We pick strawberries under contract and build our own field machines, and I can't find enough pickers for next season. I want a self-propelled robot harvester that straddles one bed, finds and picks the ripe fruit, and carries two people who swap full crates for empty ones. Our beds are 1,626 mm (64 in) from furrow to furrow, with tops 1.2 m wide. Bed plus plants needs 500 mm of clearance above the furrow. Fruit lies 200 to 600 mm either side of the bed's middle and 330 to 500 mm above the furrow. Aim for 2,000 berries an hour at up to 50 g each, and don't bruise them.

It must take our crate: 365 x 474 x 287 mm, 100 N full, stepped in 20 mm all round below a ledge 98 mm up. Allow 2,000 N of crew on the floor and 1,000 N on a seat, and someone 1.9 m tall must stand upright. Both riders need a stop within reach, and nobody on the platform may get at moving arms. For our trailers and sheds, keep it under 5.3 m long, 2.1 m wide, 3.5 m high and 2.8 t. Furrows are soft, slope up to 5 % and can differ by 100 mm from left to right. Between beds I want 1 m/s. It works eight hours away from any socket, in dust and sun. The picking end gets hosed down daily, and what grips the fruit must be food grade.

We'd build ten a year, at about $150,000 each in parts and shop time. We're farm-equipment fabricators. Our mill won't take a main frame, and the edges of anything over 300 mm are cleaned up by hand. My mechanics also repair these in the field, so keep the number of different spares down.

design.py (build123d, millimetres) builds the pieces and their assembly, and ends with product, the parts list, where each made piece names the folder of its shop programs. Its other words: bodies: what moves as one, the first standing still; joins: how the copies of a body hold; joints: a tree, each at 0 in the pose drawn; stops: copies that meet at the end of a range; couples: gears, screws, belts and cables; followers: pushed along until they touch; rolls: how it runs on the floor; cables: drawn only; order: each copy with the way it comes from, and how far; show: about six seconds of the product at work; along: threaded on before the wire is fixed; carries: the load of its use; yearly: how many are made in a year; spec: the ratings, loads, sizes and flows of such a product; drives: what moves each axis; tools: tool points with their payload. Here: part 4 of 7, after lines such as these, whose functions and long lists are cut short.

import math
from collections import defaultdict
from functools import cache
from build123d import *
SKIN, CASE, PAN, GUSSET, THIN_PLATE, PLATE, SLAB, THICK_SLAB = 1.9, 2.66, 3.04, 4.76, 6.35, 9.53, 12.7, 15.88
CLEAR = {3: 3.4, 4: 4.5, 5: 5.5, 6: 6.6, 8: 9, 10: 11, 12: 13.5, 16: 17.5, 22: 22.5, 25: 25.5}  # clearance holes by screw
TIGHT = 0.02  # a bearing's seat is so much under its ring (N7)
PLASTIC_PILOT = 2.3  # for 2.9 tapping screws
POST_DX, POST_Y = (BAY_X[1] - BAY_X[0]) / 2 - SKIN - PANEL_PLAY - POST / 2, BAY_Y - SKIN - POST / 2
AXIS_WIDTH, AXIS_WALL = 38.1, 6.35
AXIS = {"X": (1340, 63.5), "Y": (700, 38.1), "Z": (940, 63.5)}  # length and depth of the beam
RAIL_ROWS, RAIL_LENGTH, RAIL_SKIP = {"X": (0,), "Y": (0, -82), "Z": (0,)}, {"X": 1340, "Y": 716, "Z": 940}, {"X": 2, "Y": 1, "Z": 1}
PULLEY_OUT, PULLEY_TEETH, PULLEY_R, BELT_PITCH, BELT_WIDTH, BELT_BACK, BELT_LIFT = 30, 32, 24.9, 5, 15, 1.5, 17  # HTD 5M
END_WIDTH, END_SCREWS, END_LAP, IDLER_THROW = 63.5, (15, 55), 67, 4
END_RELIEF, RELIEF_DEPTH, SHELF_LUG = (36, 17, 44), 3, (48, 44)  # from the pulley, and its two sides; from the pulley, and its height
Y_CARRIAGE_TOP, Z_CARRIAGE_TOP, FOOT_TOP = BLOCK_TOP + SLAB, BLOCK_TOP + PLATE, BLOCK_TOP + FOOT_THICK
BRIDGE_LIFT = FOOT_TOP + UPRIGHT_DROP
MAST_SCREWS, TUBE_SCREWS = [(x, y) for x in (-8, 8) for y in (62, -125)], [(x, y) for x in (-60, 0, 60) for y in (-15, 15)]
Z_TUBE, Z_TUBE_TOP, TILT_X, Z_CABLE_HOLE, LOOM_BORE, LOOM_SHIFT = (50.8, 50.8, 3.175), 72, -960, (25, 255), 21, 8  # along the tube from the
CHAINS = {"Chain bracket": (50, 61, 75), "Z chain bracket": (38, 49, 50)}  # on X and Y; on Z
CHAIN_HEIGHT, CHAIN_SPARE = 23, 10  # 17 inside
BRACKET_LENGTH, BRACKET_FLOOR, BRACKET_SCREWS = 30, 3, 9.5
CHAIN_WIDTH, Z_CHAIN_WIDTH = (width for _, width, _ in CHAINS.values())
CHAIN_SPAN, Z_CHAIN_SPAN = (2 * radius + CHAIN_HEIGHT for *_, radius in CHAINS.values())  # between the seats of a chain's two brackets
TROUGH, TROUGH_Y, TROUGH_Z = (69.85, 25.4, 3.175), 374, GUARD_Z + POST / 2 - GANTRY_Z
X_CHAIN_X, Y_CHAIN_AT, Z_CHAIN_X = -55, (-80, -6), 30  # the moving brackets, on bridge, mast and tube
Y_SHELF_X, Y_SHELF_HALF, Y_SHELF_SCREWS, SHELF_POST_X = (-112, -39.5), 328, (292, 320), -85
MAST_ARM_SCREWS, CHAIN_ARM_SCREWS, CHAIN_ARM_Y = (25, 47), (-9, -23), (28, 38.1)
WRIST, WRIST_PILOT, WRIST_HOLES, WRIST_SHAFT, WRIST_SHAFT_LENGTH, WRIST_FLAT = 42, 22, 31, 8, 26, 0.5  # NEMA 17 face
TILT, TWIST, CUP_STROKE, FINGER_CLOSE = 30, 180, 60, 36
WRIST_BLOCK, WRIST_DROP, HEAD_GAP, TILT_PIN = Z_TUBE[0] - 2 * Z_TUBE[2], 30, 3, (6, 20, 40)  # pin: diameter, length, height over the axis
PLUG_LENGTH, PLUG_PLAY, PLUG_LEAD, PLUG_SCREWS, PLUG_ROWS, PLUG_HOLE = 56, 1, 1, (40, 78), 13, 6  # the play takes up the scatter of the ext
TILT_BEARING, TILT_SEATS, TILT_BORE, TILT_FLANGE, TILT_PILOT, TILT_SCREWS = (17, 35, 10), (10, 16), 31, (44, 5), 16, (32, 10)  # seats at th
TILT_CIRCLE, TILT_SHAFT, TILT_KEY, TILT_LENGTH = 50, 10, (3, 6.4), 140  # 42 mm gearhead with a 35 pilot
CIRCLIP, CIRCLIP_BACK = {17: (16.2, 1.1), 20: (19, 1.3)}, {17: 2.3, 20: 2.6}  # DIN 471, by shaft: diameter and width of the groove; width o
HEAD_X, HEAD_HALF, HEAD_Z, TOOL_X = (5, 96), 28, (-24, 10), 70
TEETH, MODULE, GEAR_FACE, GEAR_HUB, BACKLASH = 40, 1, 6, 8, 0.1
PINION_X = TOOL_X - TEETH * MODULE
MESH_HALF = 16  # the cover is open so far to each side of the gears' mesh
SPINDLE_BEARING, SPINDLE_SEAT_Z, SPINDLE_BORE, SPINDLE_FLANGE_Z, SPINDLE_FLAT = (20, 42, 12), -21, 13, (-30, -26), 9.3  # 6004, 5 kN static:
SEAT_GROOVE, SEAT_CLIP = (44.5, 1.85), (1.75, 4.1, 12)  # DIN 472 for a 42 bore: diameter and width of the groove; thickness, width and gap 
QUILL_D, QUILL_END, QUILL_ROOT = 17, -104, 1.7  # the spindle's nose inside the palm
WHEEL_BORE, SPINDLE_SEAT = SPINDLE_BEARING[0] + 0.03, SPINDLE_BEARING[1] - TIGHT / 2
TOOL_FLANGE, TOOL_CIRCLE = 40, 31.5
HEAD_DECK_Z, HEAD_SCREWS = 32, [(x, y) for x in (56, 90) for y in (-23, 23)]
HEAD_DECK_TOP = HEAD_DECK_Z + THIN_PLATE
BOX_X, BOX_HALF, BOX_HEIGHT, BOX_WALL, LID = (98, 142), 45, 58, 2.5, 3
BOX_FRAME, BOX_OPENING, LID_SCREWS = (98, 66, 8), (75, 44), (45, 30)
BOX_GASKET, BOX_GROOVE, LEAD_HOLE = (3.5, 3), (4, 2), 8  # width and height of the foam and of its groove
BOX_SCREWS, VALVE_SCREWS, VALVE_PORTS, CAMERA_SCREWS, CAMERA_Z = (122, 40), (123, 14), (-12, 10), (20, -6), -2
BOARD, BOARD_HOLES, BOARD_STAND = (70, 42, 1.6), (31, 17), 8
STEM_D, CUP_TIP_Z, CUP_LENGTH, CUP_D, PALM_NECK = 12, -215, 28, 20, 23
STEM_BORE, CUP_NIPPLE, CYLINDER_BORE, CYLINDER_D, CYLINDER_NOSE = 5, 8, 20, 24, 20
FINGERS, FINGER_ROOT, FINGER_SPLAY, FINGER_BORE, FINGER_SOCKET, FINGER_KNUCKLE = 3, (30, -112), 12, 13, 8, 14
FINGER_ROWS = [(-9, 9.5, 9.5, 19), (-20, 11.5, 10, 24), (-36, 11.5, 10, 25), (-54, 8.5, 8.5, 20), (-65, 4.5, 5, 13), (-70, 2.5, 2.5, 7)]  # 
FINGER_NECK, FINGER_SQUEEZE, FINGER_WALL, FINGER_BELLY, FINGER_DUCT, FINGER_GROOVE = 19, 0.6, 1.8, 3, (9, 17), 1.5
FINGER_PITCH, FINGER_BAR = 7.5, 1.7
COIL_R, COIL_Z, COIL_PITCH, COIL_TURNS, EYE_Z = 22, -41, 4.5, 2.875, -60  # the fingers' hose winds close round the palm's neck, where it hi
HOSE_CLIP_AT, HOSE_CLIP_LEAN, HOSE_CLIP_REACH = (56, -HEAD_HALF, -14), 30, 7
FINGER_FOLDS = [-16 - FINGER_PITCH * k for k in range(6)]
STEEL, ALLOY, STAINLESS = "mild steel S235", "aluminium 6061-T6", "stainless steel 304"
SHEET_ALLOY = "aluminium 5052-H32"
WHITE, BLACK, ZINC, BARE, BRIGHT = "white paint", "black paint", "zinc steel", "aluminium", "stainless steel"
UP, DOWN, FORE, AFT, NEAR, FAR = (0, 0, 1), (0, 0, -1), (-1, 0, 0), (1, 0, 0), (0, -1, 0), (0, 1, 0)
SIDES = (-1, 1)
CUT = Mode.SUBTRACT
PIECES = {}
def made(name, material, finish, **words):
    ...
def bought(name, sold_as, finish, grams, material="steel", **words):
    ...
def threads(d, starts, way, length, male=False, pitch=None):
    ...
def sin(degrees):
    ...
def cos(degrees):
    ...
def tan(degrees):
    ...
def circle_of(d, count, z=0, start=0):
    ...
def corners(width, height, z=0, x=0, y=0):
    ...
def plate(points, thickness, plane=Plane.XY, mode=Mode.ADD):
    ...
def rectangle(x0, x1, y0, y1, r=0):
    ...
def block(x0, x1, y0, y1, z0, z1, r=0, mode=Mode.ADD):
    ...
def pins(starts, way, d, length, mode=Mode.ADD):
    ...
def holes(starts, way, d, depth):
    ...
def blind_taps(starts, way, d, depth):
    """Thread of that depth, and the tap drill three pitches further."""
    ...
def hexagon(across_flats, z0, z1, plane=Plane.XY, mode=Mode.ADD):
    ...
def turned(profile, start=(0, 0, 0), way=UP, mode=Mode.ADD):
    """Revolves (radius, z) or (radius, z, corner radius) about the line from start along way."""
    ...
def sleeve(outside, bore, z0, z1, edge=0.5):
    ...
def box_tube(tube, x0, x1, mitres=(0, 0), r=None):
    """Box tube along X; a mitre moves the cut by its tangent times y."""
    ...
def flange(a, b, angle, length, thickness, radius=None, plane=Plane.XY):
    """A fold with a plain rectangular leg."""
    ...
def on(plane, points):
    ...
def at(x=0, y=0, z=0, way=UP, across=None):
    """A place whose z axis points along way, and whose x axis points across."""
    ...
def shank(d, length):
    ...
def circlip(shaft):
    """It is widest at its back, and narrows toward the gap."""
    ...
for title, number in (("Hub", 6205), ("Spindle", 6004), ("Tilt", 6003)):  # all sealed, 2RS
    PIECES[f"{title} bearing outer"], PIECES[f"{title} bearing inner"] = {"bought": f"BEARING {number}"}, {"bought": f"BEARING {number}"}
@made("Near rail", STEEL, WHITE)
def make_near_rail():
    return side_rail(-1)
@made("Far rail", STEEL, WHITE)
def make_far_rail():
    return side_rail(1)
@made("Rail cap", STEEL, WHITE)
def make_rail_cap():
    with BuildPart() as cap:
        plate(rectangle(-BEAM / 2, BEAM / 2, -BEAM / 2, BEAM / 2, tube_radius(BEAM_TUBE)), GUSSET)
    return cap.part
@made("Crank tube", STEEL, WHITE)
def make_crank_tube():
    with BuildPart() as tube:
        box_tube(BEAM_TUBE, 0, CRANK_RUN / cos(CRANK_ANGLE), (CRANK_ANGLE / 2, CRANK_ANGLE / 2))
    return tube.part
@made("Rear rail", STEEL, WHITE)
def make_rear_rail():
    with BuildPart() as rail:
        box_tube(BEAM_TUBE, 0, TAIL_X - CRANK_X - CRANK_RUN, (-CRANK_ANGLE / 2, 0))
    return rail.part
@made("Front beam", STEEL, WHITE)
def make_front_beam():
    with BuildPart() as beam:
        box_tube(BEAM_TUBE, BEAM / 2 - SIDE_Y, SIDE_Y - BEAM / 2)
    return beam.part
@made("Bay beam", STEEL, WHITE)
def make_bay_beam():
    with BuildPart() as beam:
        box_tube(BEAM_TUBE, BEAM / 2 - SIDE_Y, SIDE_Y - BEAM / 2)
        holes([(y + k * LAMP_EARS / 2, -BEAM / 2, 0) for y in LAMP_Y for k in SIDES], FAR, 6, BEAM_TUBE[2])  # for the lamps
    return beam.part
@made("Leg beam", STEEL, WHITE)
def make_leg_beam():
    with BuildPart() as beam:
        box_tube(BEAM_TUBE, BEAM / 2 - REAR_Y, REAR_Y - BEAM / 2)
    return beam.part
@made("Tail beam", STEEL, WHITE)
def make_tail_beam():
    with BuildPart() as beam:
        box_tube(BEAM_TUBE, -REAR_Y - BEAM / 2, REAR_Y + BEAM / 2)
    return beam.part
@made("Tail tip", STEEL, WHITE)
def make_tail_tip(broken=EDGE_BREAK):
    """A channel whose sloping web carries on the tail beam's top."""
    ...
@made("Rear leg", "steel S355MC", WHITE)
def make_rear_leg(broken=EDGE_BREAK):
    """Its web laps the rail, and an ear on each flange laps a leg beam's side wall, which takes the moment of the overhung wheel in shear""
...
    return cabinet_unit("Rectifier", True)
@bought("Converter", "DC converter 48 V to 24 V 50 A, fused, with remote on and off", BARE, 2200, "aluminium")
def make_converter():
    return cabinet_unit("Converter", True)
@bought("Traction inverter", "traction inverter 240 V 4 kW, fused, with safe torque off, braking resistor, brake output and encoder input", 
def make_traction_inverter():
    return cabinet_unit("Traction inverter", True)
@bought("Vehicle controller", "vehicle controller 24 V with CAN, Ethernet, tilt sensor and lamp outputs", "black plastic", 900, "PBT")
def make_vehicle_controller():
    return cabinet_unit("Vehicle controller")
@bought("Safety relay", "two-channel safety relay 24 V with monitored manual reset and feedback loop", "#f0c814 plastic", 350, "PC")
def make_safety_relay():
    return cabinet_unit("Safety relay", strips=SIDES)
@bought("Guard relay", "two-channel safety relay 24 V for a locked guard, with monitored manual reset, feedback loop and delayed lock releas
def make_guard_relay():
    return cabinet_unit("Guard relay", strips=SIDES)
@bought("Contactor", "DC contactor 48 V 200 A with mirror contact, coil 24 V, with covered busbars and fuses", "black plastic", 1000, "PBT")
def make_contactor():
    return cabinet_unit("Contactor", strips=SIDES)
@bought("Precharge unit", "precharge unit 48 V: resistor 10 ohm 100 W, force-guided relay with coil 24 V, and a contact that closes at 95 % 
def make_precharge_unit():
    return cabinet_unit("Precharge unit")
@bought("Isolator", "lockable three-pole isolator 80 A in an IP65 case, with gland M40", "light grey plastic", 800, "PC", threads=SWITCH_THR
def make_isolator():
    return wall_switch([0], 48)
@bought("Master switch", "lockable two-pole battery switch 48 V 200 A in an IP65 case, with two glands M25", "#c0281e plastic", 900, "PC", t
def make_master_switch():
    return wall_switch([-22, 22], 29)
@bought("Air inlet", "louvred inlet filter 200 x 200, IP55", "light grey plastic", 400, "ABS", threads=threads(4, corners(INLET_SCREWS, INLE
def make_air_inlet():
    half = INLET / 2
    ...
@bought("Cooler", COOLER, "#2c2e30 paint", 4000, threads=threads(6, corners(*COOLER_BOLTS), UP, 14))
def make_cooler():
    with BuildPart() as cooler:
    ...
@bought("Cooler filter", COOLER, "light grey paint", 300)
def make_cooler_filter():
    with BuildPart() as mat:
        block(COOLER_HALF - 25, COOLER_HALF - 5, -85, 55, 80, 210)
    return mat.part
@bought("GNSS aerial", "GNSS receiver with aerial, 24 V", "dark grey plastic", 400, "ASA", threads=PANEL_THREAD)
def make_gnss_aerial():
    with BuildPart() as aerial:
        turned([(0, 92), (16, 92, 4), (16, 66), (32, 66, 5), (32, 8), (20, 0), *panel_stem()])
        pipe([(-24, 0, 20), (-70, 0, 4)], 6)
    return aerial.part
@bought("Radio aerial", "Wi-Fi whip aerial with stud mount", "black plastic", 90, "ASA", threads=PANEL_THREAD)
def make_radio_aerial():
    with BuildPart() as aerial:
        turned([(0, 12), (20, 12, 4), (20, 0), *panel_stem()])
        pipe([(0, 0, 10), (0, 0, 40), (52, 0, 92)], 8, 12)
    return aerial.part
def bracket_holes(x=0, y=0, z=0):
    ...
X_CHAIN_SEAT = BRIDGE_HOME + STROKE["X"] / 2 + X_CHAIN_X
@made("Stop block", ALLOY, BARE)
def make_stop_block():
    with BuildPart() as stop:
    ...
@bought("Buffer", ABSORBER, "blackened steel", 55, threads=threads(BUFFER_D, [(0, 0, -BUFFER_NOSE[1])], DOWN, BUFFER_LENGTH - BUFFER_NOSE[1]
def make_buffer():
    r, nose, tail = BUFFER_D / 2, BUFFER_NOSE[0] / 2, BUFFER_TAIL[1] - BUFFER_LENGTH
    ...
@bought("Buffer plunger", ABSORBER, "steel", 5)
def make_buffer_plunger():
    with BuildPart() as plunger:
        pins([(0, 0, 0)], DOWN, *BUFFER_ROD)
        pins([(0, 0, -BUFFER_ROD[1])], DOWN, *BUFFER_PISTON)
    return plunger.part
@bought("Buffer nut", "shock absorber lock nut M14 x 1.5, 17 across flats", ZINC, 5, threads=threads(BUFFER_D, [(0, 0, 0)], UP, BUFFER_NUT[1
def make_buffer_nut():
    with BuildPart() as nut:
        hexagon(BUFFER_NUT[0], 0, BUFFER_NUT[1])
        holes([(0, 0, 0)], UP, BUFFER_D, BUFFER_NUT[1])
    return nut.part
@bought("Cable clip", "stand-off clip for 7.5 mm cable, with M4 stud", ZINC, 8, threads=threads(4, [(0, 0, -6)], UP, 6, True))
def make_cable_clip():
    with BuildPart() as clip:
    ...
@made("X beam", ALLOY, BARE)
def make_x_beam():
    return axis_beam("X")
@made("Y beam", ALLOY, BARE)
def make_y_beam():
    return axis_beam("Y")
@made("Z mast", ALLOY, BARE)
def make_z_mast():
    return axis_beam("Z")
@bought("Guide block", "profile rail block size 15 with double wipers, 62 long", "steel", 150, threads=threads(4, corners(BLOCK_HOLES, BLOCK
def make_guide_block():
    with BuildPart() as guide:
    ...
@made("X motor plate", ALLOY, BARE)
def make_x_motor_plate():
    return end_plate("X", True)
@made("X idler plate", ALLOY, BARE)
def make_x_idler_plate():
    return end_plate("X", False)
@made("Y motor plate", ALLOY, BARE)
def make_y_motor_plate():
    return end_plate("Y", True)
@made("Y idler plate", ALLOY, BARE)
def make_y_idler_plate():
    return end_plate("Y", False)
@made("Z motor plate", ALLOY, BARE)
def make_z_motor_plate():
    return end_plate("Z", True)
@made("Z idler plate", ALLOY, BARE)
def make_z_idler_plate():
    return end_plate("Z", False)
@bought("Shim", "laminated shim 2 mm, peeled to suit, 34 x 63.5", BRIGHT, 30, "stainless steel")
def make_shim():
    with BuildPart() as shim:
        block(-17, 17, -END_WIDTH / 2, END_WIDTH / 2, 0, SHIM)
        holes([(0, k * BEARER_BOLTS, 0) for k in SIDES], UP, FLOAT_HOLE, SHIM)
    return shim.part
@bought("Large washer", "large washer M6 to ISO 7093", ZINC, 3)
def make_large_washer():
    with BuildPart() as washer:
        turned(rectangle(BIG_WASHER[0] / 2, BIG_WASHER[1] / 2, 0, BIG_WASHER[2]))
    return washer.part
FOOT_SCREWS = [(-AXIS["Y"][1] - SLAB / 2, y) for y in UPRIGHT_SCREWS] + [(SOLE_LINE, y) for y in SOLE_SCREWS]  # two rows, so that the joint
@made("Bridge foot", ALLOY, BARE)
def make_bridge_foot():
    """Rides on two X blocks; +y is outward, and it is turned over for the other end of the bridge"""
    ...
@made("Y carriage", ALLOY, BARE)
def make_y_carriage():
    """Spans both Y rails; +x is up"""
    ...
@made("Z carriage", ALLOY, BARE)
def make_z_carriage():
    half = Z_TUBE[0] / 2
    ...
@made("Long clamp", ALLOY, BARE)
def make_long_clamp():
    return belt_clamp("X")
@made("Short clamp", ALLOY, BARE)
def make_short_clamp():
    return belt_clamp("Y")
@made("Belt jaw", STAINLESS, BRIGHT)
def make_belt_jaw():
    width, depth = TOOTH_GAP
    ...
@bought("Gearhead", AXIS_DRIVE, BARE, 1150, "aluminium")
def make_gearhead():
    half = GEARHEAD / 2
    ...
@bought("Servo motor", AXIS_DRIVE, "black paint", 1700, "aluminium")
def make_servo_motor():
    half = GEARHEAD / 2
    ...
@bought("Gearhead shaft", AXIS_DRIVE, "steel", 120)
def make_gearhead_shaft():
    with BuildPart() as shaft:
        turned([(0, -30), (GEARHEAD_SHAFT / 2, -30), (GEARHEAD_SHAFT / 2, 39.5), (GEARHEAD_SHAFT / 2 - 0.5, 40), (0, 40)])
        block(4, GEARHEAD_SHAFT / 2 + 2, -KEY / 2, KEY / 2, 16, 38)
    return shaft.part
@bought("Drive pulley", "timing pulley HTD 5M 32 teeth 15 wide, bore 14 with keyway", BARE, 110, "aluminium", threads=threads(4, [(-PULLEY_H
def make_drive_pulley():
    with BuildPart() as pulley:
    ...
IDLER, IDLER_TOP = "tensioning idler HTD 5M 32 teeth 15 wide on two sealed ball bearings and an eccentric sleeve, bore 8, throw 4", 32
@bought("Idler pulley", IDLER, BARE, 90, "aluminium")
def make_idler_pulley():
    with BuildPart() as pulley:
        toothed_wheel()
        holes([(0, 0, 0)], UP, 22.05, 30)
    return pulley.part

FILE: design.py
@bought("Idler sleeve", IDLER, "steel", 45)
def make_idler_sleeve():
    """A spanner turns it about its screw to tension the belt"""
    with BuildPart() as core:
        turned([(0, 0), (13, 0), (13, 7.9), (11, 7.9), (11, 26.1), (0, 26.1)])
        hexagon(24, 26.1, IDLER_TOP)
        holes([(0, IDLER_THROW, 0)], UP, 8.2, IDLER_TOP)
    return core.part


@cache
def make_belt(axis):
    """An open belt whose ends meet in the clamp; drawn endless and without its teeth"""
    span = AXIS[axis][0] + 2 * PULLEY_OUT
    with BuildPart() as belt:
        with BuildSketch(Plane.XY.offset(BELT_LIFT - BELT_WIDTH / 2)):
            SlotCenterToCenter(span, 2 * (PULLEY_R + BELT_BACK))
            SlotCenterToCenter(span, 2 * PULLEY_R, mode=CUT)
        extrude(amount=BELT_WIDTH)
    return belt.part


for letter, (beam_length, _) in AXIS.items():
    belt_length = 2 * (beam_length + 2 * PULLEY_OUT) + PULLEY_TEETH * BELT_PITCH
    bought(f"{letter} rail", f"profile rail size 15, {RAIL_LENGTH[letter]} long", "steel", round(1.25 * RAIL_LENGTH[letter]))
    bought(f"{letter} belt", f"toothed belt HTD 5M 15 wide, polyurethane on steel cords, {belt_length} long", "black rubber", round(0.06 * belt_length), "TPU")

TUBE_HALF, TUBE_END = Z_TUBE[0] / 2, TILT_X + WRIST_DROP
TUBE_FRONT = Z_CARRIAGE_TOP + Z_TUBE[1]


def plug_screws(half, x=0):
    """The wrist's screws on the side and on the back of a square of that half width, each row with its way out."""
    return [([(x + up, half, 0) for up in PLUG_SCREWS], FAR), ([(x + up, k * PLUG_ROWS, -half) for up in PLUG_SCREWS for k in SIDES], DOWN)]


@made("Z tube", ALLOY, BARE)
def make_z_tube():
    half, wall = TUBE_HALF, Z_TUBE[2]
    with BuildPart() as tube:
        box_tube(Z_TUBE, TUBE_END, Z_TUBE_TOP, r=0)
        holes([(*p, -half) for p in TUBE_SCREWS], UP, CLEAR[5], wall)
        holes([(*p, half) for p in TUBE_SCREWS], DOWN, 10, wall)  # for the key
        holes(bracket_holes(Z_CHAIN_X, 0, half), DOWN, 3, wall)
        for row, out in plug_screws(half, TILT_X):
            holes(row, -Vector(out), PLUG_HOLE, wall)
        holes([(TILT_X + TILT_PIN[2], 0, half)], DOWN, TILT_PIN[0] + 2, wall)
        holes([(TUBE_END + Z_CABLE_HOLE[1], 0, half)], DOWN, Z_CABLE_HOLE[0], wall)
    return tube.part


@bought("Grommet", "cable grommet for a 25 hole, bore 21", "black rubber", 3, "rubber EPDM")
def make_grommet():
    r, bore, wall = Z_CABLE_HOLE[0] / 2, LOOM_BORE / 2, Z_TUBE[2]
    with BuildPart() as grommet:
        turned([(bore, -wall - 1.5), (r + 2, -wall - 1.5), (r + 2, -wall), (r, -wall), (r, 0), (r + 2, 0), (r + 2, 1.5), (bore, 1.5)])
    return grommet.part


@bought("Tube bush", "cable bush for 2 in square tube, bore 21", "black rubber", 18, "rubber EPDM")
def make_tube_bush():
    half, plug, bore = TUBE_HALF, TUBE_HALF - Z_TUBE[2] + 0.3, LOOM_BORE / 2
    with BuildPart() as bush:
        block(-half, half, -half, half, 0, 3, 2)
        block(-plug, plug, -plug, plug, -6, 0, 2)
        turned([(0, -6), (bore, -6), (bore, 1), (bore + 2, 3), (0, 3)], (0, -LOOM_SHIFT, 0), mode=CUT)
    return bush.part


# ---------------------------------------------------------------- energy chains
def chain_bracket(name):
    inside, width, _ = CHAINS[name]
    with BuildPart() as bracket:
        block(-BRACKET_LENGTH / 2, BRACKET_LENGTH / 2, -width / 2, width / 2, 0, CHAIN_HEIGHT)
        block(-BRACKET_LENGTH / 2, BRACKET_LENGTH / 2, -inside / 2, inside / 2, BRACKET_FLOOR, CHAIN_HEIGHT - BRACKET_FLOOR, mode=CUT)
        block(-4, 4, -inside / 2, inside / 2, BRACKET_FLOOR, CHAIN_HEIGHT, mode=CUT)  # between its two cross bars a key reaches the screws
        holes(bracket_holes(), UP, CLEAR[3], BRACKET_FLOOR)
    return bracket.part


@bought("Chain bracket", "energy chain 50 x 17 inside, radius 75, with a divider between each two leads: an end bracket with strain relief, and half of the chain", "black plastic", 145, "PA6")
def make_chain_bracket():
    return chain_bracket("Chain bracket")


@bought("Z chain bracket", "energy chain 38 x 17 inside, radius 50, with a divider between each two leads: an end bracket with strain relief, and half of the chain", "black plastic", 125, "PA6")
def make_z_chain_bracket():
    return chain_bracket("Z chain bracket")


@made("Chain trough", ALLOY, BARE)
def make_chain_trough():
    (width, height, wall), half = TROUGH, POST_DX + 17
    with BuildPart() as trough:
        block(-half, half, -width / 2, width / 2, 0, height)
        block(-half, half, wall - width / 2, width / 2 - wall, wall, height, mode=CUT)
        holes([(k * POST_DX, 0, 0) for k in SIDES], UP, CLEAR[4], wall)
        holes(bracket_holes(X_CHAIN_SEAT), UP, 3, wall)
    return trough.part


Y_SHELF_Z, X_CHAIN_TOP = BRIDGE_LIFT + END_WIDTH / 2 + SHELF_LUG[1], TROUGH_Z + TROUGH[2] + CHAIN_SPAN
Y_CHAIN_TOP, Y_SHELF_HOLES = Y_SHELF_Z + PAN + CHAIN_SPAN, [(FOOT_SCREWS[0][0], k * y) for k in SIDES for y in Y_SHELF_SCREWS]


@made("Chain shelf", SHEET_ALLOY, BARE)
def make_chain_shelf():
    """The Y chain lies on it, and its raised end leads the X chain"""
    (x0, x1), half, rise = Y_SHELF_X, Y_SHELF_HALF, X_CHAIN_TOP - Y_SHELF_Z
    step, post_half, tab = half - 2 * PAN, (x1 - SHELF_POST_X) / 2, TROUGH_Y + CHAIN_WIDTH / 2 - half - 4 * PAN
    with BuildPart() as shelf:
        plate([(x0, -half), (x1, -half), (x1, half), (SHELF_POST_X, half), (SHELF_POST_X, step), (x0, step)], PAN)
        flange((x0, -half), (x0, step), -90, 15, PAN)
        post = flange((SHELF_POST_X, half), (x1, half), 90, rise - 3 * PAN, PAN)
        flange((-post_half, rise - 3 * PAN), (post_half, rise - 3 * PAN), -90, tab, PAN, plane=post)
        holes([(*p, 0) for p in Y_SHELF_HOLES], UP, CLEAR[4], PAN)
        holes([(Y_CHAIN_AT[0] + k * BRACKET_SCREWS, Y_CHAIN_AT[1], 0) for k in SIDES] + bracket_holes(X_CHAIN_X, TROUGH_Y, rise), UP, 3, PAN)
    return shelf.part


MAST_ARM_HOLES = [(0, 0, -drop) for drop in MAST_ARM_SCREWS]


@made("Mast arm", SHEET_ALLOY, BARE)
def make_mast_arm():
    """Leads the Y chain from the back of the mast"""
    middle, y0, y1 = Y_CHAIN_AT[0] - Y_CARRIAGE_TOP, Y_CHAIN_AT[1] - BRACKET_LENGTH / 2, AXIS_WIDTH / 2
    with BuildPart() as arm:
        plate(rectangle(middle - CHAIN_WIDTH / 2, -2 * PAN, y0, y1), PAN)
        flange((-2 * PAN, y1), (-2 * PAN, y0), -90, 54, PAN)
        holes(MAST_ARM_HOLES, FORE, CLEAR[5], PAN)
        holes([(middle + k * BRACKET_SCREWS, Y_CHAIN_AT[1], 0) for k in SIDES], UP, 3, PAN)
    return arm.part


HOOK_Z, HOOK_THICK = TUBE_FRONT + Z_CHAIN_SPAN, 12


@made("Chain hook", ALLOY, BARE)
def make_chain_hook():
    """Reaches from the side of the mast round the Z tube, and holds the fixed end of the Z chain"""
    (inner, outer), side, tip = CHAIN_ARM_Y, AXIS_WIDTH / 2, -Z_CHAIN_WIDTH / 2
    with BuildPart() as hook:
        plate([(-30, side), (-2, side), (-2, inner, 4), (HOOK_Z, inner, 4), (HOOK_Z, tip), (HOOK_Z + HOOK_THICK, tip, 4), (HOOK_Z + HOOK_THICK, outer, 8), (-30, outer, 2)], PLATE)
        holes([(x, outer, PLATE / 2) for x in CHAIN_ARM_SCREWS], NEAR, CLEAR[4], outer - side)
        holes(bracket_holes(HOOK_Z, 0, PLATE / 2), AFT, 3, HOOK_THICK)
    return hook.part


# ---------------------------------------------------------------- picking head
WRIST_HALF, TILT_SEAT = WRIST_BLOCK / 2, TILT_BEARING[1] - TIGHT / 2
HEAD_OUT = TUBE_HALF + HEAD_GAP  # the head's origin, from the tube's middle
TILT_PIN_Z = HEAD_OUT + HEAD_X[0] - 1 - TILT_PIN[1]


PLUG_SECTION = rectangle(PLUG_PLAY - WRIST_HALF, WRIST_HALF, -WRIST_HALF, WRIST_HALF - PLUG_PLAY, 2)


@made("Wrist housing", ALLOY, BARE)
def make_wrist_housing(plug=True):
    """Carries the head in two bearings. Its shoulder stops on the Z tube's end, and screws draw its plug into one corner of the tube, clear of the other two walls."""
    half, top = WRIST_HALF, WRIST_DROP if plug else WRIST_DROP + PLUG_LENGTH
    with BuildPart() as housing:
        plate(both_ways([(-22, TUBE_HALF, 3), (top, TUBE_HALF)]), WRIST_BLOCK, Plane.XY.offset(-half))
        if plug:
            plate(PLUG_SECTION, PLUG_LENGTH, Plane.YZ.offset(WRIST_DROP))
            chamfer(housing.faces().sort_by(Axis.X)[-1].edges(), PLUG_LEAD)
        holes([(0, 0, -half)], UP, TILT_BORE, WRIST_BLOCK)
        holes([(0, 0, half)], DOWN, TILT_SEAT, TILT_SEATS[0])
        holes([(0, 0, -half)], UP, TILT_SEAT, TILT_SEATS[1])
        holes([(TILT_PIN[2], 0, half)], DOWN, TILT_PIN[0], half - TILT_PIN_Z)
        blind_taps(circle_of(TILT_CIRCLE, 4, -half, 45), UP, 3, 9)
        for row, out in plug_screws(half) if plug else ():
            blind_taps(row, -Vector(out), 5, 11)
    return housing.part


TILT_SHOULDER, TILT_CLIP_Z = WRIST_HALF - HEAD_OUT, TILT_SEATS[1] - TILT_BEARING[2] - WRIST_HALF - HEAD_OUT


@made("Tilt spindle", "alloy steel 42CrMo4", "blackened steel")
def make_tilt_spindle():
    r, (groove, width), rim, top, pilot, end = TILT_BEARING[0] / 2, CIRCLIP[TILT_BEARING[0]], TILT_FLANGE[0] / 2, TILT_FLANGE[1], TILT_PILOT / 2 - 0.02, TILT_CLIP_Z - 3
    with BuildPart() as spindle:
        turned([(0, end), (r - 0.5, end), (r, end + 0.5), (r, TILT_CLIP_Z - width), (groove / 2, TILT_CLIP_Z - width), (groove / 2, TILT_CLIP_Z), (r, TILT_CLIP_Z), (r, TILT_SHOULDER), (r + 2, TILT_SHOULDER),
                (r + 2, 0), (rim - 0.5, 0), (rim, 0.5), (rim, top), (pilot, top), (pilot, top + 2.5), (pilot - 0.5, top + 3), (0, top + 3)])
        holes([(0, 0, end)], UP, TILT_SHAFT, top + 3 - end)
        block(0, TILT_KEY[1], -TILT_KEY[0] / 2, TILT_KEY[0] / 2, end, top + 3, mode=CUT)
        holes(corners(*TILT_SCREWS), UP, CLEAR[4], top)
    return spindle.part


@bought("Tilt circlip", "circlip 17 x 1 to DIN 471", "blackened steel", 1, "spring steel", flexible=True)
def make_tilt_circlip():
    return circlip(TILT_BEARING[0])


@bought("Twist circlip", "circlip 20 x 1.2 to DIN 471", "blackened steel", 1, "spring steel", flexible=True)
def make_twist_circlip():
    return circlip(SPINDLE_BEARING[0])


TILT_DRIVE, TILT_SERVO_FLANGE = "servo 48 V 50 W with driver, multi-turn absolute encoder and power-off brake, on a planetary gearbox 10:1", 8
TILT_CARRIER = (24, 6)  # the planet carrier, behind the gearbox's bearing


@bought("Tilt servo", TILT_DRIVE, "#8d8785 paint", 850, "aluminium")
def make_tilt_servo():
    half, pilot = WRIST / 2, TILT_SEAT / 2 - 0.02
    with BuildPart() as servo:
        block(-half, half, -half, half, -TILT_SERVO_FLANGE, 0, 2)
        turned([(0, -36), (half - 1, -36), (half - 1, 0), (pilot, 0), (pilot, 2), (0, 2)])
        block(1 - half, half - 1, 1 - half, half - 1, -TILT_LENGTH, -36, 5)
        pins([(0, 0, -TILT_LENGTH)], DOWN, 12, 8)
        holes(circle_of(TILT_CIRCLE, 4, 0, 45), DOWN, CLEAR[3], TILT_SERVO_FLANGE)
        holes(circle_of(TILT_CIRCLE, 4, -TILT_SERVO_FLANGE, 45), DOWN, 7, TILT_LENGTH)  # room for the key
        holes([(0, 0, 2)], DOWN, TILT_SHAFT + 0.04, 24)
        holes([(0, 0, -22)], UP, TILT_CARRIER[0] + 1, TILT_CARRIER[1])
    return servo.part


@bought("Tilt shaft", TILT_DRIVE, "steel", 30)
def make_tilt_shaft():
    r, key = TILT_SHAFT / 2 - 0.01, TILT_KEY[0] / 2 - 0.01
    with BuildPart() as shaft:
        turned([(0, -22), (r, -22), (r, WRIST_SHAFT_LENGTH - 0.5), (r - 0.5, WRIST_SHAFT_LENGTH), (0, WRIST_SHAFT_LENGTH)])
        pins([(0, 0, -22)], UP, *TILT_CARRIER)
        block(0, TILT_KEY[1] - 0.2, -key, key, 6, WRIST_SHAFT_LENGTH - 2)
    return shaft.part


WRIST_DRIVE = "servo 48 V 50 W with driver and multi-turn absolute encoder, on a planetary gearbox 10:1"


@bought("Wrist servo", WRIST_DRIVE, "#8d8785 paint", 620, "aluminium", threads=threads(3, corners(WRIST_HOLES, WRIST_HOLES), DOWN, 8))
def make_wrist_servo():
    half = WRIST / 2
    with BuildPart() as servo:
        block(-half, half, -half, half, -10, 0, 4)
        turned([(0, -36), (half - 1, -36), (half - 1, 0), (WRIST_PILOT / 2, 0), (WRIST_PILOT / 2, 2), (0, 2)])
        block(1 - half, half - 1, 1 - half, half - 1, -100, -36, 5)
        pins([(0, 0, -100)], DOWN, 12, 8)
        holes(corners(WRIST_HOLES, WRIST_HOLES), DOWN, 3, 8)
        holes([(0, 0, 2)], DOWN, WRIST_SHAFT + 0.04, 24)
    return servo.part


@bought("Wrist shaft", WRIST_DRIVE, "steel", 25)
def make_wrist_shaft():
    r = WRIST_SHAFT / 2 - 0.01
    with BuildPart() as shaft:
        turned([(0, -22), (r, -22), (r, WRIST_SHAFT_LENGTH - 0.5), (r - 0.5, WRIST_SHAFT_LENGTH), (0, WRIST_SHAFT_LENGTH)])
        block(-5, WRIST_FLAT - WRIST_SHAFT / 2, -4, 4, 10, WRIST_SHAFT_LENGTH, mode=CUT)
    return shaft.part


CAMERA_HOLES = [(HEAD_X[1], k * CAMERA_SCREWS[0], CAMERA_SCREWS[1]) for k in SIDES]
HOSE_WAY = (-sin(HOSE_CLIP_LEAN), 0, -cos(HOSE_CLIP_LEAN))
PILOT_DEPTH = 4  # of the recess that centres the head on the tilt spindle
SEAT_CLIP_Z = SPINDLE_SEAT_Z + SPINDLE_BEARING[2]


@made("Head body", ALLOY, "black anodised aluminium")
def make_head_body(grooved=True):
    (x0, x1), (z0, z1) = HEAD_X, HEAD_Z
    with BuildPart() as body:
        block(x0, x1, -HEAD_HALF, HEAD_HALF, z0, z1, 3)
        block(28, 45, -20, 20, z0 + 6, z1, 7, CUT)
        holes([(TOOL_X, 0, SPINDLE_SEAT_Z)], UP, SPINDLE_SEAT, z1 - SPINDLE_SEAT_Z)
        holes([(TOOL_X, 0, z0)], UP, SPINDLE_BEARING[1] - 3, z1 - z0)
        if grooved:
            holes([(TOOL_X, 0, SEAT_CLIP_Z)], UP, *SEAT_GROOVE)
        turned([(0, 0), (TILT_PILOT / 2, 0), (TILT_PILOT / 2, PILOT_DEPTH), (0.1, PILOT_DEPTH + 0.3 * TILT_PILOT), (0, PILOT_DEPTH + 0.3 * TILT_PILOT)], (x0, 0, 0), AFT, CUT)
        blind_taps([(x0, y, z) for y, z, _ in corners(*TILT_SCREWS)], AFT, 4, 13)
        blind_taps([(*p, z1) for p in HEAD_SCREWS], DOWN, 3, 8)
        blind_taps(CAMERA_HOLES, FORE, 3, 8)
        blind_taps([HOSE_CLIP_AT], FAR, 3, 7)
    return body.part


@bought("Seat circlip", "circlip 42 x 1.75 to DIN 472", "blackened steel", 5, "spring steel", flexible=True)
def make_seat_circlip():
    """Shuts the lower spindle bearing in against the body's lip, so that a push on the fingers can't lift the spindle"""
    groove, (thickness, back, gap) = SEAT_GROOVE[0], SEAT_CLIP
    with BuildPart() as ring:
        pins([(0, 0, 0)], UP, groove, thickness)
        holes([(0.2 * back, 0, 0)], UP, groove - 1.6 * back, thickness)
        block(0, groove, -gap / 2, gap / 2, 0, thickness, mode=CUT)
    return ring.part


SPINDLE_SHOULDER, GEAR_TOP, GEAR_SCREW_Z = 24, HEAD_Z[1] + 1 + GEAR_FACE + GEAR_HUB, 1 + GEAR_FACE + GEAR_HUB / 2
SPINDLE_TOP, FLAT_Z, FLAT_WIDTH = GEAR_TOP + 3.5, HEAD_Z[1] + GEAR_SCREW_Z, 6.35


@made("Twist spindle", "stainless steel 303", BRIGHT)
def make_twist_spindle():
    """It hangs on a circlip, and the wheel's set screw bears on a sunk flat. A stem that is pushed aside leans on the end of its steel quill, and not on the palm"""
    r, (groove, width), bore, (z0, z1), rim, quill = SPINDLE_BEARING[0] / 2, CIRCLIP[SPINDLE_BEARING[0]], SPINDLE_BORE / 2, SPINDLE_FLANGE_Z, TOOL_FLANGE / 2, QUILL_D / 2
    with BuildPart() as spindle:
        turned([(bore, QUILL_END), (quill - 0.5, QUILL_END), (quill, QUILL_END + 0.5), (quill, z0, QUILL_ROOT), (rim, z0), (rim, z1 - 0.5), (rim - 0.5, z1), (SPINDLE_SHOULDER / 2, z1), (SPINDLE_SHOULDER / 2, SPINDLE_SEAT_Z),
                (r, SPINDLE_SEAT_Z), (r, GEAR_TOP), (groove / 2, GEAR_TOP), (groove / 2, GEAR_TOP + width), (r, GEAR_TOP + width), (r, SPINDLE_TOP - 0.5), (r - 0.5, SPINDLE_TOP), (bore, SPINDLE_TOP)])
        block(-r - 1, -SPINDLE_FLAT, -r, r, FLAT_Z - FLAT_WIDTH / 2, FLAT_Z + FLAT_WIDTH / 2, mode=CUT)
        holes(circle_of(TOOL_CIRCLE, FINGERS, z0, 60), UP, 3, z1 - z0)
    return spindle.part


@made("Bearing spacer", ALLOY, BARE)
def make_bearing_spacer():
    with BuildPart() as spacer:
        sleeve(SPINDLE_SHOULDER, SPINDLE_BEARING[0] + 0.1, 0, HEAD_Z[1] - SPINDLE_SEAT_Z - 2 * SPINDLE_BEARING[2], 0.2)
    return spacer.part

def spur_gear(bore, hub, screw, nose):
    """Involute teeth of 20 degrees, with a hub for one set screw."""
    pitch = TEETH * MODULE / 2
    base, root, tip = pitch * cos(20), pitch - 1.25 * MODULE, pitch + MODULE
    involute = lambda r: math.degrees(math.tan(math.acos(min(base / r, 1))) - math.acos(min(base / r, 1)))
    half = lambda r: 90 / TEETH - math.degrees(BACKLASH / 2 / pitch) + involute(pitch) - involute(r)
    point = lambda r, angle: (r * cos(angle), r * sin(angle))
    with BuildPart() as gear:
        with BuildSketch(Plane.XY.offset(1)):
            with BuildLine():
                for k in range(TEETH):
                    angle = 360 * k / TEETH
                    ThreePointArc(*[point(r, angle - half(r)) for r in (root, pitch, tip)])
                    Line(point(tip, angle - half(tip)), point(tip, angle + half(tip)))
                    ThreePointArc(*[point(r, angle + half(r)) for r in (tip, pitch, root)])
                    Line(point(root, angle + half(root)), point(root, angle + 360 / TEETH - half(root)))
            make_face()
        extrude(amount=GEAR_FACE)
        pins([(0, 0, 1 + GEAR_FACE)], UP, hub, GEAR_HUB)
        if nose:
            pins([(0, 0, 0)], UP, SPINDLE_SHOULDER, 1)
        holes([(0, 0, 0)], UP, bore, 20)
        holes([(0, 0, GEAR_SCREW_Z)], FORE, screw, hub)
    return gear.part


@made("Twist wheel", "brass C360", "brass")
def make_twist_wheel():
    return spur_gear(WHEEL_BORE, SPINDLE_BEARING[0] + 12, 4, True)


@made("Twist pinion", "stainless steel 303", BRIGHT)
def make_twist_pinion():
    return spur_gear(WRIST_SHAFT, WRIST_SHAFT + 12, 3, False)


@made("Gear cover", "PA12", "#2a2a2e plastic")
def make_gear_cover():
    height, room = HEAD_DECK_Z - HEAD_Z[1], TEETH * MODULE + 5
    with BuildPart() as cover:
        block(*HEAD_X, -HEAD_HALF, HEAD_HALF, 0, height, 3)
        holes([(PINION_X, 0, 0), (TOOL_X, 0, 0)], UP, room, height)
        block(PINION_X - 20, PINION_X + 20, -20, 20, 0, height, 4, CUT)
        block(PINION_X, TOOL_X, -MESH_HALF, MESH_HALF, 0, height, mode=CUT)
        holes([(*p, 0) for p in HEAD_SCREWS], UP, CLEAR[3], height)
    return cover.part


BOX_LEAD_X = BOX_X[0] + 32


@made("Head deck", ALLOY, BARE)
def make_head_deck():
    """Its two horns meet the stop pin at the ends of the tilt"""
    x0, x1, horn = HEAD_X[0], BOX_X[1], TILT_PIN[2] * sin(TILT) + TILT_PIN[0] / 2
    side = [(x0, horn), (x0 - 6, horn), (x0 - 6, horn + 9, 3), (x0 + 5, horn + 9, 3), (x0 + 12, HEAD_HALF, 4), (BOX_X[0] - 6, HEAD_HALF, 4), (BOX_X[0], BOX_HALF + 1, 4), (x1, BOX_HALF + 1, 3)]
    with BuildPart() as deck:
        plate(both_ways(side), THIN_PLATE)
        holes([(PINION_X, 0, 0)], UP, WRIST_PILOT + 0.2, THIN_PLATE)
        holes(corners(WRIST_HOLES, WRIST_HOLES, 0, PINION_X), UP, CLEAR[3], THIN_PLATE)
        holes([(TOOL_X, 0, 0)], UP, CYLINDER_NOSE, THIN_PLATE)
        holes([(*p, 0) for p in HEAD_SCREWS] + [(x, k * y, 0) for x, y in (BOX_SCREWS, VALVE_SCREWS) for k in SIDES], UP, CLEAR[3], THIN_PLATE)
        holes([(BOX_LEAD_X, 0, 0)], UP, LEAD_HOLE + 6, THIN_PLATE)  # room for the box's grommet
    return deck.part


CUP_CYLINDER = "spring-return air cylinder 20 x 60 with hard-drawn hollow through rod 12, cup nipple 8 and nose M20 x 1.5"


@bought("Cup cylinder", CUP_CYLINDER, BRIGHT, 150, "stainless steel", threads=threads(CYLINDER_NOSE, [(0, 0, -6)], UP, 6, True, 1.5))
def make_cup_cylinder():
    rod, nose, r, bore = STEM_D / 2 + 0.03, CYLINDER_NOSE / 2, CYLINDER_D / 2, CYLINDER_BORE / 2
    with BuildPart() as barrel:
        turned([(rod, -6), (nose, -6), (nose, 0), (r, 0), (r, CUP_STROKE + 32), (rod, CUP_STROKE + 32), (rod, CUP_STROKE + 20), (bore, CUP_STROKE + 20), (bore, 10), (rod, 10)])
    return barrel.part


STEM_END = CUP_TIP_Z + CUP_LENGTH - HEAD_DECK_TOP


@bought("Cup stem", CUP_CYLINDER, "blackened steel", 255, "stainless steel")
def make_cup_stem():
    r, bore, nipple, piston = STEM_D / 2, STEM_BORE / 2, CUP_NIPPLE / 2, CYLINDER_BORE / 2 - 0.03
    with BuildPart() as stem:
        turned([(bore, STEM_END - 8), (nipple, STEM_END - 8), (nipple, STEM_END), (r, STEM_END), (r, 10), (piston, 10), (piston, 20), (r, 20), (r, CUP_STROKE + 46), (bore, CUP_STROKE + 46)])
    return stem.part


@bought("Suction cup", "bellows suction cup 20, food-grade silicone Shore A50", "#3f74d6 rubber", 4, "silicone")
def make_suction_cup():
    r, grip, bore = CUP_D / 2, 0.48 * CUP_NIPPLE, STEM_BORE / 2
    folds = [(r, 0), (r - 4, 4), (r, 7.5), (r - 4, 11), (r, 14.5), (r - 4, 18)]
    with BuildPart() as cup:
        turned(folds + [(7, 20), (7, CUP_LENGTH), (grip, CUP_LENGTH), (grip, CUP_LENGTH - 8), (bore, CUP_LENGTH - 8), (bore, 18)] + [(x - 1.3, z) for x, z in reversed(folds)])
    return cup.part


def finger_frame(k):
    turn = Axis.Z, 360 * k / FINGERS
    return Plane(Vector(FINGER_ROOT[0], 0, FINGER_ROOT[1]).rotate(*turn), Vector(cos(FINGER_SPLAY), 0, sin(FINGER_SPLAY)).rotate(*turn), Vector(-sin(FINGER_SPLAY), 0, cos(FINGER_SPLAY)).rotate(*turn))


PALM_FLANGE, PALM_BOSS = 4, 14
INSERT_HOLE, FITTING, FITTING_ARM = (6, 7.5), (8, 14), (9.5, 12)  # M5 heat-set insert, the fitting in it, and the height and reach of its ports
EYE_ANGLE = 360 * (FINGERS - 1) / FINGERS  # over the last finger, at the back


@made("Palm", "PA12", "#1c1c20 plastic")
def make_palm():
    top, bottom, neck, bore = SPINDLE_FLANGE_Z[0], QUILL_END, PALM_NECK / 2, QUILL_D / 2 + 0.25
    with BuildPart() as palm:
        turned([(0, top), (TOOL_FLANGE / 2, top), (TOOL_FLANGE / 2, top - PALM_FLANGE), (neck, top - PALM_FLANGE, 1.2), (neck, bottom + 4), (bore + 1.2, bottom), (0, bottom)])
        for k in range(FINGERS):
            root = finger_frame(k)
            plate([(6, bottom + 44), (FINGER_ROOT[0] - 8, bottom + 13), (FINGER_ROOT[0] - 5, bottom - 5), (6, bottom + 8)], 10, Plane(root.y_dir * 5, (root.x_dir.X, root.x_dir.Y, 0), -root.y_dir))
            r, collar = FINGER_BORE / 2 + FINGER_SQUEEZE, FINGER_NECK / 2  # the finger's root is squeezed by a fifth between barbed spigot and collar
            turned([(0, -FINGER_SOCKET), (r - 1.2, -FINGER_SOCKET), (r + 0.2, 2.5 - FINGER_SOCKET), (r, 2.5 - FINGER_SOCKET), (r, 0), (collar, 0), (collar, -FINGER_SOCKET + 1), (collar + 0.6, -FINGER_SOCKET), (collar + 2, -FINGER_SOCKET),
                    (collar + 2, 3), (8, 7), (8, PALM_BOSS - 2), (7, PALM_BOSS), (0, PALM_BOSS)], root.origin, root.z_dir)
            holes([root.origin - root.z_dir * FINGER_SOCKET], root.z_dir, 3, FINGER_SOCKET + PALM_BOSS)
            holes([root.origin + root.z_dir * (PALM_BOSS - INSERT_HOLE[1])], root.z_dir, *INSERT_HOLE)
            holes([root.origin + root.z_dir * PALM_BOSS], root.z_dir, FITTING[0] + 6, 2 * FITTING[1])  # room for the fitting
        eye = Plane((0, 0, EYE_Z), (cos(EYE_ANGLE), sin(EYE_ANGLE), 0), (sin(EYE_ANGLE), -cos(EYE_ANGLE), 0))  # holds the lower end of the hose's coil
        plate(both_ways([(bore, 4), (COIL_R + 4, 4, 3.5)]), 4, eye.offset(-2))
        holes(on(eye.offset(-2), [(COIL_R, 0)]), eye.z_dir, 4.4, 4)
        turned([(0, top), (bore + QUILL_ROOT, top), (bore, top - QUILL_ROOT), (bore, bottom), (0, bottom)], mode=CUT)
        holes(circle_of(TOOL_CIRCLE, FINGERS, top, 60), DOWN, CLEAR[3], PALM_FLANGE)
    return palm.part


def push_in(ports):
    """A fitting on a finger's root; its body swivels on a hollow screw with a hexagon socket and a sealing ring."""
    (d, height), (z, reach) = FITTING, FITTING_ARM
    with BuildPart() as fitting:
        turned([(0, height), (d / 2, height), (d / 2, 0), *shank(5, 5)])
        for k in ports:
            turned([(0, 0), (3.6, 0), (3.6, reach - 2.5), (2.8, reach - 2.5), (2.8, reach - 1), (3.6, reach - 1), (3.6, reach), (0, reach)], (0, 0, z), (0, k, 0))
        for k in ports:
            holes([(0, k * reach, z)], (0, -k, 0), 4.1, reach - 3)
            holes([(0, 0, z)], (0, k, 0), 2, reach)
        holes([(0, 0, -5)], UP, 2.5, z + 6.5)
        hexagon(2.5, height - 2, height, mode=CUT)
    return fitting.part


FITTING_THREAD = threads(5, [(0, 0, -5)], UP, 5, True)


@bought("Tube tee", "swivelling push-in tee M5 for 4 mm tube", "brass", 6, "brass", threads=FITTING_THREAD)
def make_tube_tee():
    return push_in(SIDES)


@bought("Tube fitting", "swivelling push-in elbow M5 for 4 mm tube", "brass", 5, "brass", threads=FITTING_THREAD)
def make_tube_fitting():
    return push_in([1])


@bought("Hose clip", "stand-off clip for 4 mm tube, with M3 stud", ZINC, 2, threads=threads(3, [(0, 0, -5)], UP, 5, True))
def make_hose_clip():
    with BuildPart() as clip:
        turned([(0, HOSE_CLIP_REACH), (2.5, HOSE_CLIP_REACH), (2.5, 0), *shank(3, 5)])
        pins([(-3, 0, HOSE_CLIP_REACH)], AFT, 7, 6)
        holes([(-3, 0, HOSE_CLIP_REACH)], AFT, 4.1, 6)
    return clip.part


def finger_section(z):
    """Belly, back and width at that height."""
    upper, lower = next(pair for pair in zip(FINGER_ROWS, FINGER_ROWS[1:]) if pair[1][0] <= z)
    return [a + (upper[0] - z) / (upper[0] - lower[0]) * (b - a) for a, b in zip(upper[1:], lower[1:])]


def finger_duct(z, wall=0):
    """The waist of the chamber under a groove, close to the belly: its two ends along x, and its width."""
    belly, back, width = finger_section(z)
    x0 = FINGER_BELLY - belly
    return x0 - wall, min(x0 + FINGER_DUCT[0], back - FINGER_WALL - 2) + wall, min(FINGER_DUCT[1], width - 2 * FINGER_WALL - 1.5) + 2 * wall


def oval(x0, x1, width, z):
    with BuildSketch(Plane.XY.offset(z)) as sketch, Locations(((x0 + x1) / 2, 0)):
        Ellipse((x1 - x0) / 2, width / 2)
    return sketch.sketch


@cache
def finger_chamber():
    """A pocket in each rib, and a duct from one to the next"""
    half = FINGER_GROOVE / 2 + FINGER_WALL
    with BuildPart() as chamber:
        pins([(0, 0, 0)], DOWN, FINGER_BORE, FINGER_SOCKET + 4)
        for z in FINGER_FOLDS:
            x0, x1, width = finger_duct(z)
            extrude(oval(x0 + 0.3, x1, width, z - half - 0.5), 2 * half + 1)
        for z in [FINGER_FOLDS[0] + FINGER_PITCH, *FINGER_FOLDS]:
            z0, z1 = z - FINGER_PITCH + half, min(z - half, -FINGER_SOCKET - 2)
            belly, back, width = map(min, finger_section(z0), finger_section(z1))
            extrude(oval(FINGER_BELLY - belly - 0.2, back - FINGER_WALL, width - 2 * FINGER_WALL, z0), z1 - z0)
    return chamber.part


@cache
def finger_skin():
    """Grooves part the back into hollow ribs; these swell against each other and curl the finger toward its thick belly."""
    with BuildPart() as skin:
        loft([oval(-belly, back, width, z) for z, belly, back, width in FINGER_ROWS])
        pins([(0, 0, FINGER_ROWS[0][0])], UP, FINGER_NECK, -FINGER_ROWS[0][0])
        for z in FINGER_FOLDS:
            x0, x1, width = finger_duct(z, FINGER_WALL)
            with BuildSketch(Plane.XY.offset(z - FINGER_GROOVE / 2)), Locations(((x0 + x1) / 2, 0)):
                Rectangle(30, 30, align=(Align.MIN, Align.CENTER))
                Ellipse((x1 - x0) / 2, width / 2, mode=CUT)
            extrude(amount=FINGER_GROOVE, mode=CUT)
    return skin.part


@made("Finger", "silicone", "#3f74d6 rubber")
def make_finger():
    """Food-grade silicone of Shore A70."""
    with BuildPart() as finger:
        add(finger_skin())
        add(finger_chamber(), mode=CUT)
    return finger.part


BOX_DEEP = BOX_X[1] - BOX_X[0]
BOX_FRONT, HEAD_GLAND_AT, GROMMET_AT = BOX_DEEP + BOX_FRAME[2], (30, -18, BOX_HEIGHT), (BOX_LEAD_X - BOX_X[0], 0, 0)
LID_PATTERN = [(j * LID_SCREWS[0], k * LID_SCREWS[1], 0) for j in (-1, 0, 1) for k in SIDES]
LID_HOLES = [(BOX_FRONT, y, BOX_HEIGHT / 2 + z) for y, z, _ in LID_PATTERN]
BOARD_SCREWS = [(BOX_WALL + BOARD_STAND, j * BOARD_HOLES[0], BOX_HEIGHT / 2 + k * BOARD_HOLES[1]) for j in SIDES for k in SIDES]


def gasket_band(width, plane=Plane.XY):
    """A closed band along the middle of the groove round the head box's opening."""
    clear = 2 + BOX_GROOVE[0]
    with BuildSketch(plane) as band:
        RectangleRounded(BOX_OPENING[0] + clear + width, BOX_OPENING[1] + clear + width, 4 + width / 2)
        RectangleRounded(BOX_OPENING[0] + clear - width, BOX_OPENING[1] + clear - width, 4 - width / 2, mode=CUT)
    return band.sketch


@made("Head box", "PA12", "#b9b4b2 plastic")
def make_head_box():
    """Sealed for washing: the lid's screws lie outside its gasket, every screw hole is blind, and both leads pass a seal."""
    half, wall, face = BOX_HALF, BOX_WALL, Plane((BOX_DEEP, 0, BOX_HEIGHT / 2), FAR, AFT)
    blisters = [(VALVE_SCREWS[0] - BOX_X[0], k * VALVE_SCREWS[1], 0) for k in SIDES]  # over the valve block's screws
    with BuildPart() as box:
        plate(rectangle(-half, half, 0, BOX_HEIGHT, 3), BOX_DEEP, Plane.YZ)
        plate(rectangle(wall - half, half - wall, wall, BOX_HEIGHT - wall), BOX_DEEP, Plane.YZ.offset(wall), CUT)
        with BuildSketch(face):
            RectangleRounded(*BOX_FRAME[:2], 3)
            RectangleRounded(*BOX_OPENING, 1, mode=CUT)
        extrude(amount=BOX_FRAME[2])
        extrude(gasket_band(BOX_GROOVE[0], face.offset(BOX_FRAME[2])), -BOX_GROOVE[1], mode=CUT)
        pins(BOARD_SCREWS, FORE, 6.5, BOARD_STAND + 1)
        pins([(BOX_SCREWS[0] - BOX_X[0], k * BOX_SCREWS[1], 1) for k in SIDES], UP, 8, 9)
        pins(blisters, UP, 11, 5.5)
        holes(blisters, UP, 7, 3.5)
        holes(LID_HOLES, FORE, PLASTIC_PILOT, BOX_FRAME[2] - 1)
        holes(BOARD_SCREWS, FORE, PLASTIC_PILOT, BOARD_STAND + 1)
        holes([(BOX_SCREWS[0] - BOX_X[0], k * BOX_SCREWS[1], 0) for k in SIDES], UP, PLASTIC_PILOT, 8.5)
        holes([GROMMET_AT], UP, LEAD_HOLE, wall)
        holes([HEAD_GLAND_AT], DOWN, 12.4, wall)
    return box.part


@made("Head gasket", "foam", "black rubber")
def make_head_gasket():
    """Closed-cell EPDM; the lid presses it down by a third, and then rests on the box's frame"""
    with BuildPart() as gasket:
        extrude(gasket_band(BOX_GASKET[0]), BOX_GASKET[1])
    return gasket.part


@bought("Lead grommet", "sealing grommet IP67 for an 8 hole and a 3 mm lead", "black rubber", 1, "rubber EPDM")
def make_lead_grommet():
    r, bore = LEAD_HOLE / 2, 1.5
    with BuildPart() as grommet:
        turned([(bore, -4), (r + 1.5, -1), (r + 1.5, 0), (r, 0), (r, BOX_WALL), (r + 2, BOX_WALL), (r + 2, BOX_WALL + 1.5), (bore, BOX_WALL + 1.5)])
    return grommet.part


@bought("Head gland", "cable gland M12 x 1.5, IP68, with sealing ring and strain relief", "light grey plastic", 4, "PA6", threads=threads(12, [(0, 0, -8)], UP, 8, True, 1.5))
def make_head_gland():
    with BuildPart() as gland:
        turned([(0, -8), (6, -8), (6, 0), (7.2, 0), (7.2, 15), (5.5, 19), (0, 19)])
        hexagon(15, 0, 3.5)
        holes([(0, 0, -8)], UP, 5.2, 27)
    return gland.part


@bought("Head gland nut", "lock nut M12 x 1.5", "light grey plastic", 1, "PA6", threads=threads(12, [(0, 0, 0)], UP, 5, pitch=1.5))
def make_head_gland_nut():
    with BuildPart() as nut:
        hexagon(17, 0, 5)
        holes([(0, 0, 0)], UP, 12, 5)
    return nut.part


@made("Head lid", "acrylic", "clear")
def make_head_lid():
    with BuildPart() as lid:
        with BuildSketch():
            RectangleRounded(*BOX_FRAME[:2], 3)
        extrude(amount=LID)
        holes(LID_PATTERN, UP, 3.2, LID)
    return lid.part


@made("Head board", "FR4", "green")
def make_head_board():
    with BuildPart() as board:
        plate(rectangle(-BOARD[0] / 2, BOARD[0] / 2, -BOARD[1] / 2, BOARD[1] / 2), BOARD[2])
        holes(corners(2 * BOARD_HOLES[0], 2 * BOARD_HOLES[1]), UP, 3.2, BOARD[2])
    return board.part


@bought("Valve block", "valve block 24 V, three 1 W valves with regulator, ejector, filter and vacuum switch", "#a9c3cc paint", 190, "aluminium", threads=threads(3, [(0, k * VALVE_SCREWS[1], 0) for k in SIDES], DOWN, 8))
def make_valve_block():
    with BuildPart() as valves:
        block(-22, 20, -32, 32, -22, 0, 2)
        for y in (-20, 0, 20):
            block(0, 26, y - 7, y + 7, -40, -22, 2)
        for k in SIDES:
            pins([(x, k * 32, -11) for x in VALVE_PORTS], (0, k, 0), 9, 6)
        holes([(0, k * VALVE_SCREWS[1], 0) for k in SIDES], DOWN, 3, 8)
    return valves.part


CAMERA_DEEP = 23


@bought("Stereo camera", "sealed stereo colour camera, 5 V 2 W over its data lead", "#4a474b paint", 75, "aluminium")
def make_stereo_camera():
    with BuildPart() as camera:
        plate(rectangle(-42, 42, -15, 10, 6), CAMERA_DEEP, Plane.YZ)
        pins([(CAMERA_DEEP / 2, k * 27, -15) for k in SIDES], DOWN, 15, 5)
        holes([(CAMERA_DEEP / 2, k * 27, -20) for k in SIDES], UP, 10, 2)
        holes([(0, k * CAMERA_SCREWS[0], CAMERA_SCREWS[1] - CAMERA_Z) for k in SIDES], AFT, CLEAR[3], CAMERA_DEEP)
    return camera.part


# ---------------------------------------------------------------- places, joints and order of assembly
AT, BODIES, ARMS = defaultdict(list), defaultdict(list, chassis=[]), defaultdict(list)
JOINS, JOINTS, COUPLES, FOLLOWERS, STOPS, DRIVES, TOOLS, CABLES, FLOWS = [], [], [], [], [], [], [], [], []
STANDARD = {"Cap screw": "ISO4762 M", "Button screw": "ISO7380 M", "Bolt": "ISO4017 M", "Set screw": "ISO4026 M", "Tapping screw": "TAPPING ", "Lock nut": "ISO10511 M",
            "Stud": "STUD M", "Standoff": "STANDOFF M", "Clinch nut": "CLINCH M", "Insert": "INSERT M", "Washer": "ISO7089 M", "Dowel": "ISO2338 "}

def standard(kind, size):
    name = f"{kind} {'M' * STANDARD[kind].endswith('M')}{size}"
    PIECES[name] = {"bought": f"{STANDARD[kind]}{size}"}
    return name


def join(how, *pairs):
    for some, others in pairs:
        JOINS.extend([a, b, how] for a in ([some] if isinstance(some, str) else some) for b in ([others] if isinstance(others, str) else others))


class Bench:
    """An assembly in its own frame: it places copies and keeps the steps that put them there. A way is the side that a copy comes from."""

    def __init__(self, frame=Location(), body="chassis", steps=None):
        self.frame, self.body, self.steps = frame, body, [] if steps is None else steps

    def within(self, place=Location(), body=None):
        """The same assembly, seen from another place."""
        return Bench(self.frame * place, body or self.body, self.steps)

    def aside(self, place=Location(), body=None):
        """A group that is built apart, then fitted."""
        return Bench(self.frame * place, body or self.body)

    def point(self, p=(0, 0, 0)):
        return [round(v, 4) for v in (self.frame * Location(Vector(p))).position]

    def way(self, direction):
        return [round(v, 6) for v in (self.frame * Location(Vector(direction).normalized())).position - self.frame.position]

    def copy(self, piece, place, body=None):
        AT[piece].append(self.frame * place)
        name = f"{piece}-{len(AT[piece])}"
        BODIES[body or self.body].append(name)
        return name

    def step(self, names, way, travel, **words):
        self.steps.append({"put": names, **({"from": self.way(way), "travel": travel} if self.steps and way else {}), **words})
        return names if len(names) > 1 else names[0]

    def put(self, piece, *places, way=UP, travel=150, body=None, **words):
        return self.step([self.copy(piece, p, body) for p in places or [Location()]], way, travel, **words)

    def unit(self, *parts, way=UP, travel=150):
        """The parts of one bought unit: (piece, place) or (piece, place, body)."""
        return self.step([self.copy(*part) for part in parts], way, travel)

    def screws(self, kind, d, length, points, way=UP, body=None, singly=False, travel=0):
        for some in [[p] for p in points] if singly else [points]:
            self.put(standard(kind, f"{d}x{length}"), *[at(*p, way) for p in some], way=way, travel=travel or length + 5, body=body)

    def nuts(self, kind, d, points, way=UP, body=None):
        return self.put(standard(kind, d), *[at(*p, way) for p in points], way=way, travel=2 * d + 10, body=body)

    def clinch(self, sheet, kind, size, points, way=UP, side=DOWN):
        """Self-clinching parts, pressed into a sheet from that side."""
        join("press", (sheet, self.put(standard(kind, size), *[at(*p, way) for p in points], way=side, travel=20)))

    def fit(self, group, name, way=UP, travel=150, **words):
        self.steps.append({"group": name, "steps": group.steps})
        self.steps.append({"put": ["@" + name], **({"from": self.way(way), "travel": travel} if way else {}), **words})

    def joint(self, name, kind, parent, child, where, axis, **words):
        JOINTS.append({"name": name, "type": kind, "on": parent, "moves": child, "at": self.point(where), "axis": self.way(axis), **words})

    def pin(self, point, *direction):
        return [self.body, self.point(point), *map(self.way, direction)]

    def cable(self, d, finish, *through):
        """Through points of this assembly, and pins of any."""
        CABLES.append({"d": d, "finish": finish, "through": [p if isinstance(p, list) else self.pin(p) for p in through]})

    def bends(self, radius, *corners):
        """Pins along straights from corner to corner, with a bend of that radius at each."""
        points = [Vector(p) for p in corners]
        ways = [(b - a).normalized() for a, b in zip(points, points[1:])]
        marks = [(points[0], ways[0])]
        for point, before, after in zip(points[1:], ways, ways[1:]):
            back = radius * tan(before.get_angle(after) / 2)
            marks += [(point - before * back, before), (point + after * back, after)]
        marks.append((points[-1], ways[-1]))
        return [self.pin(*mark) for k, mark in enumerate(marks) if k == 0 or (mark[0] - marks[k - 1][0]).length > 2]

    def run(self, d, finish, *corners):
        """A cable that is tied down in straight runs."""
        self.cable(d, finish, *self.bends(3 * d + 1, *corners))


def drive(joint, by, rated, peak, speed, brake=False):
    DRIVES.append({"joint": joint, "by": list(by), "rated": rated, "peak": peak, "speed": speed, "brake": brake})


def along_y(x, z, y=0, top=UP):
    return at(x, y, z, top, FAR)


def upright(x, y, z, face=AFT):
    return at(x, y, z, face, UP)
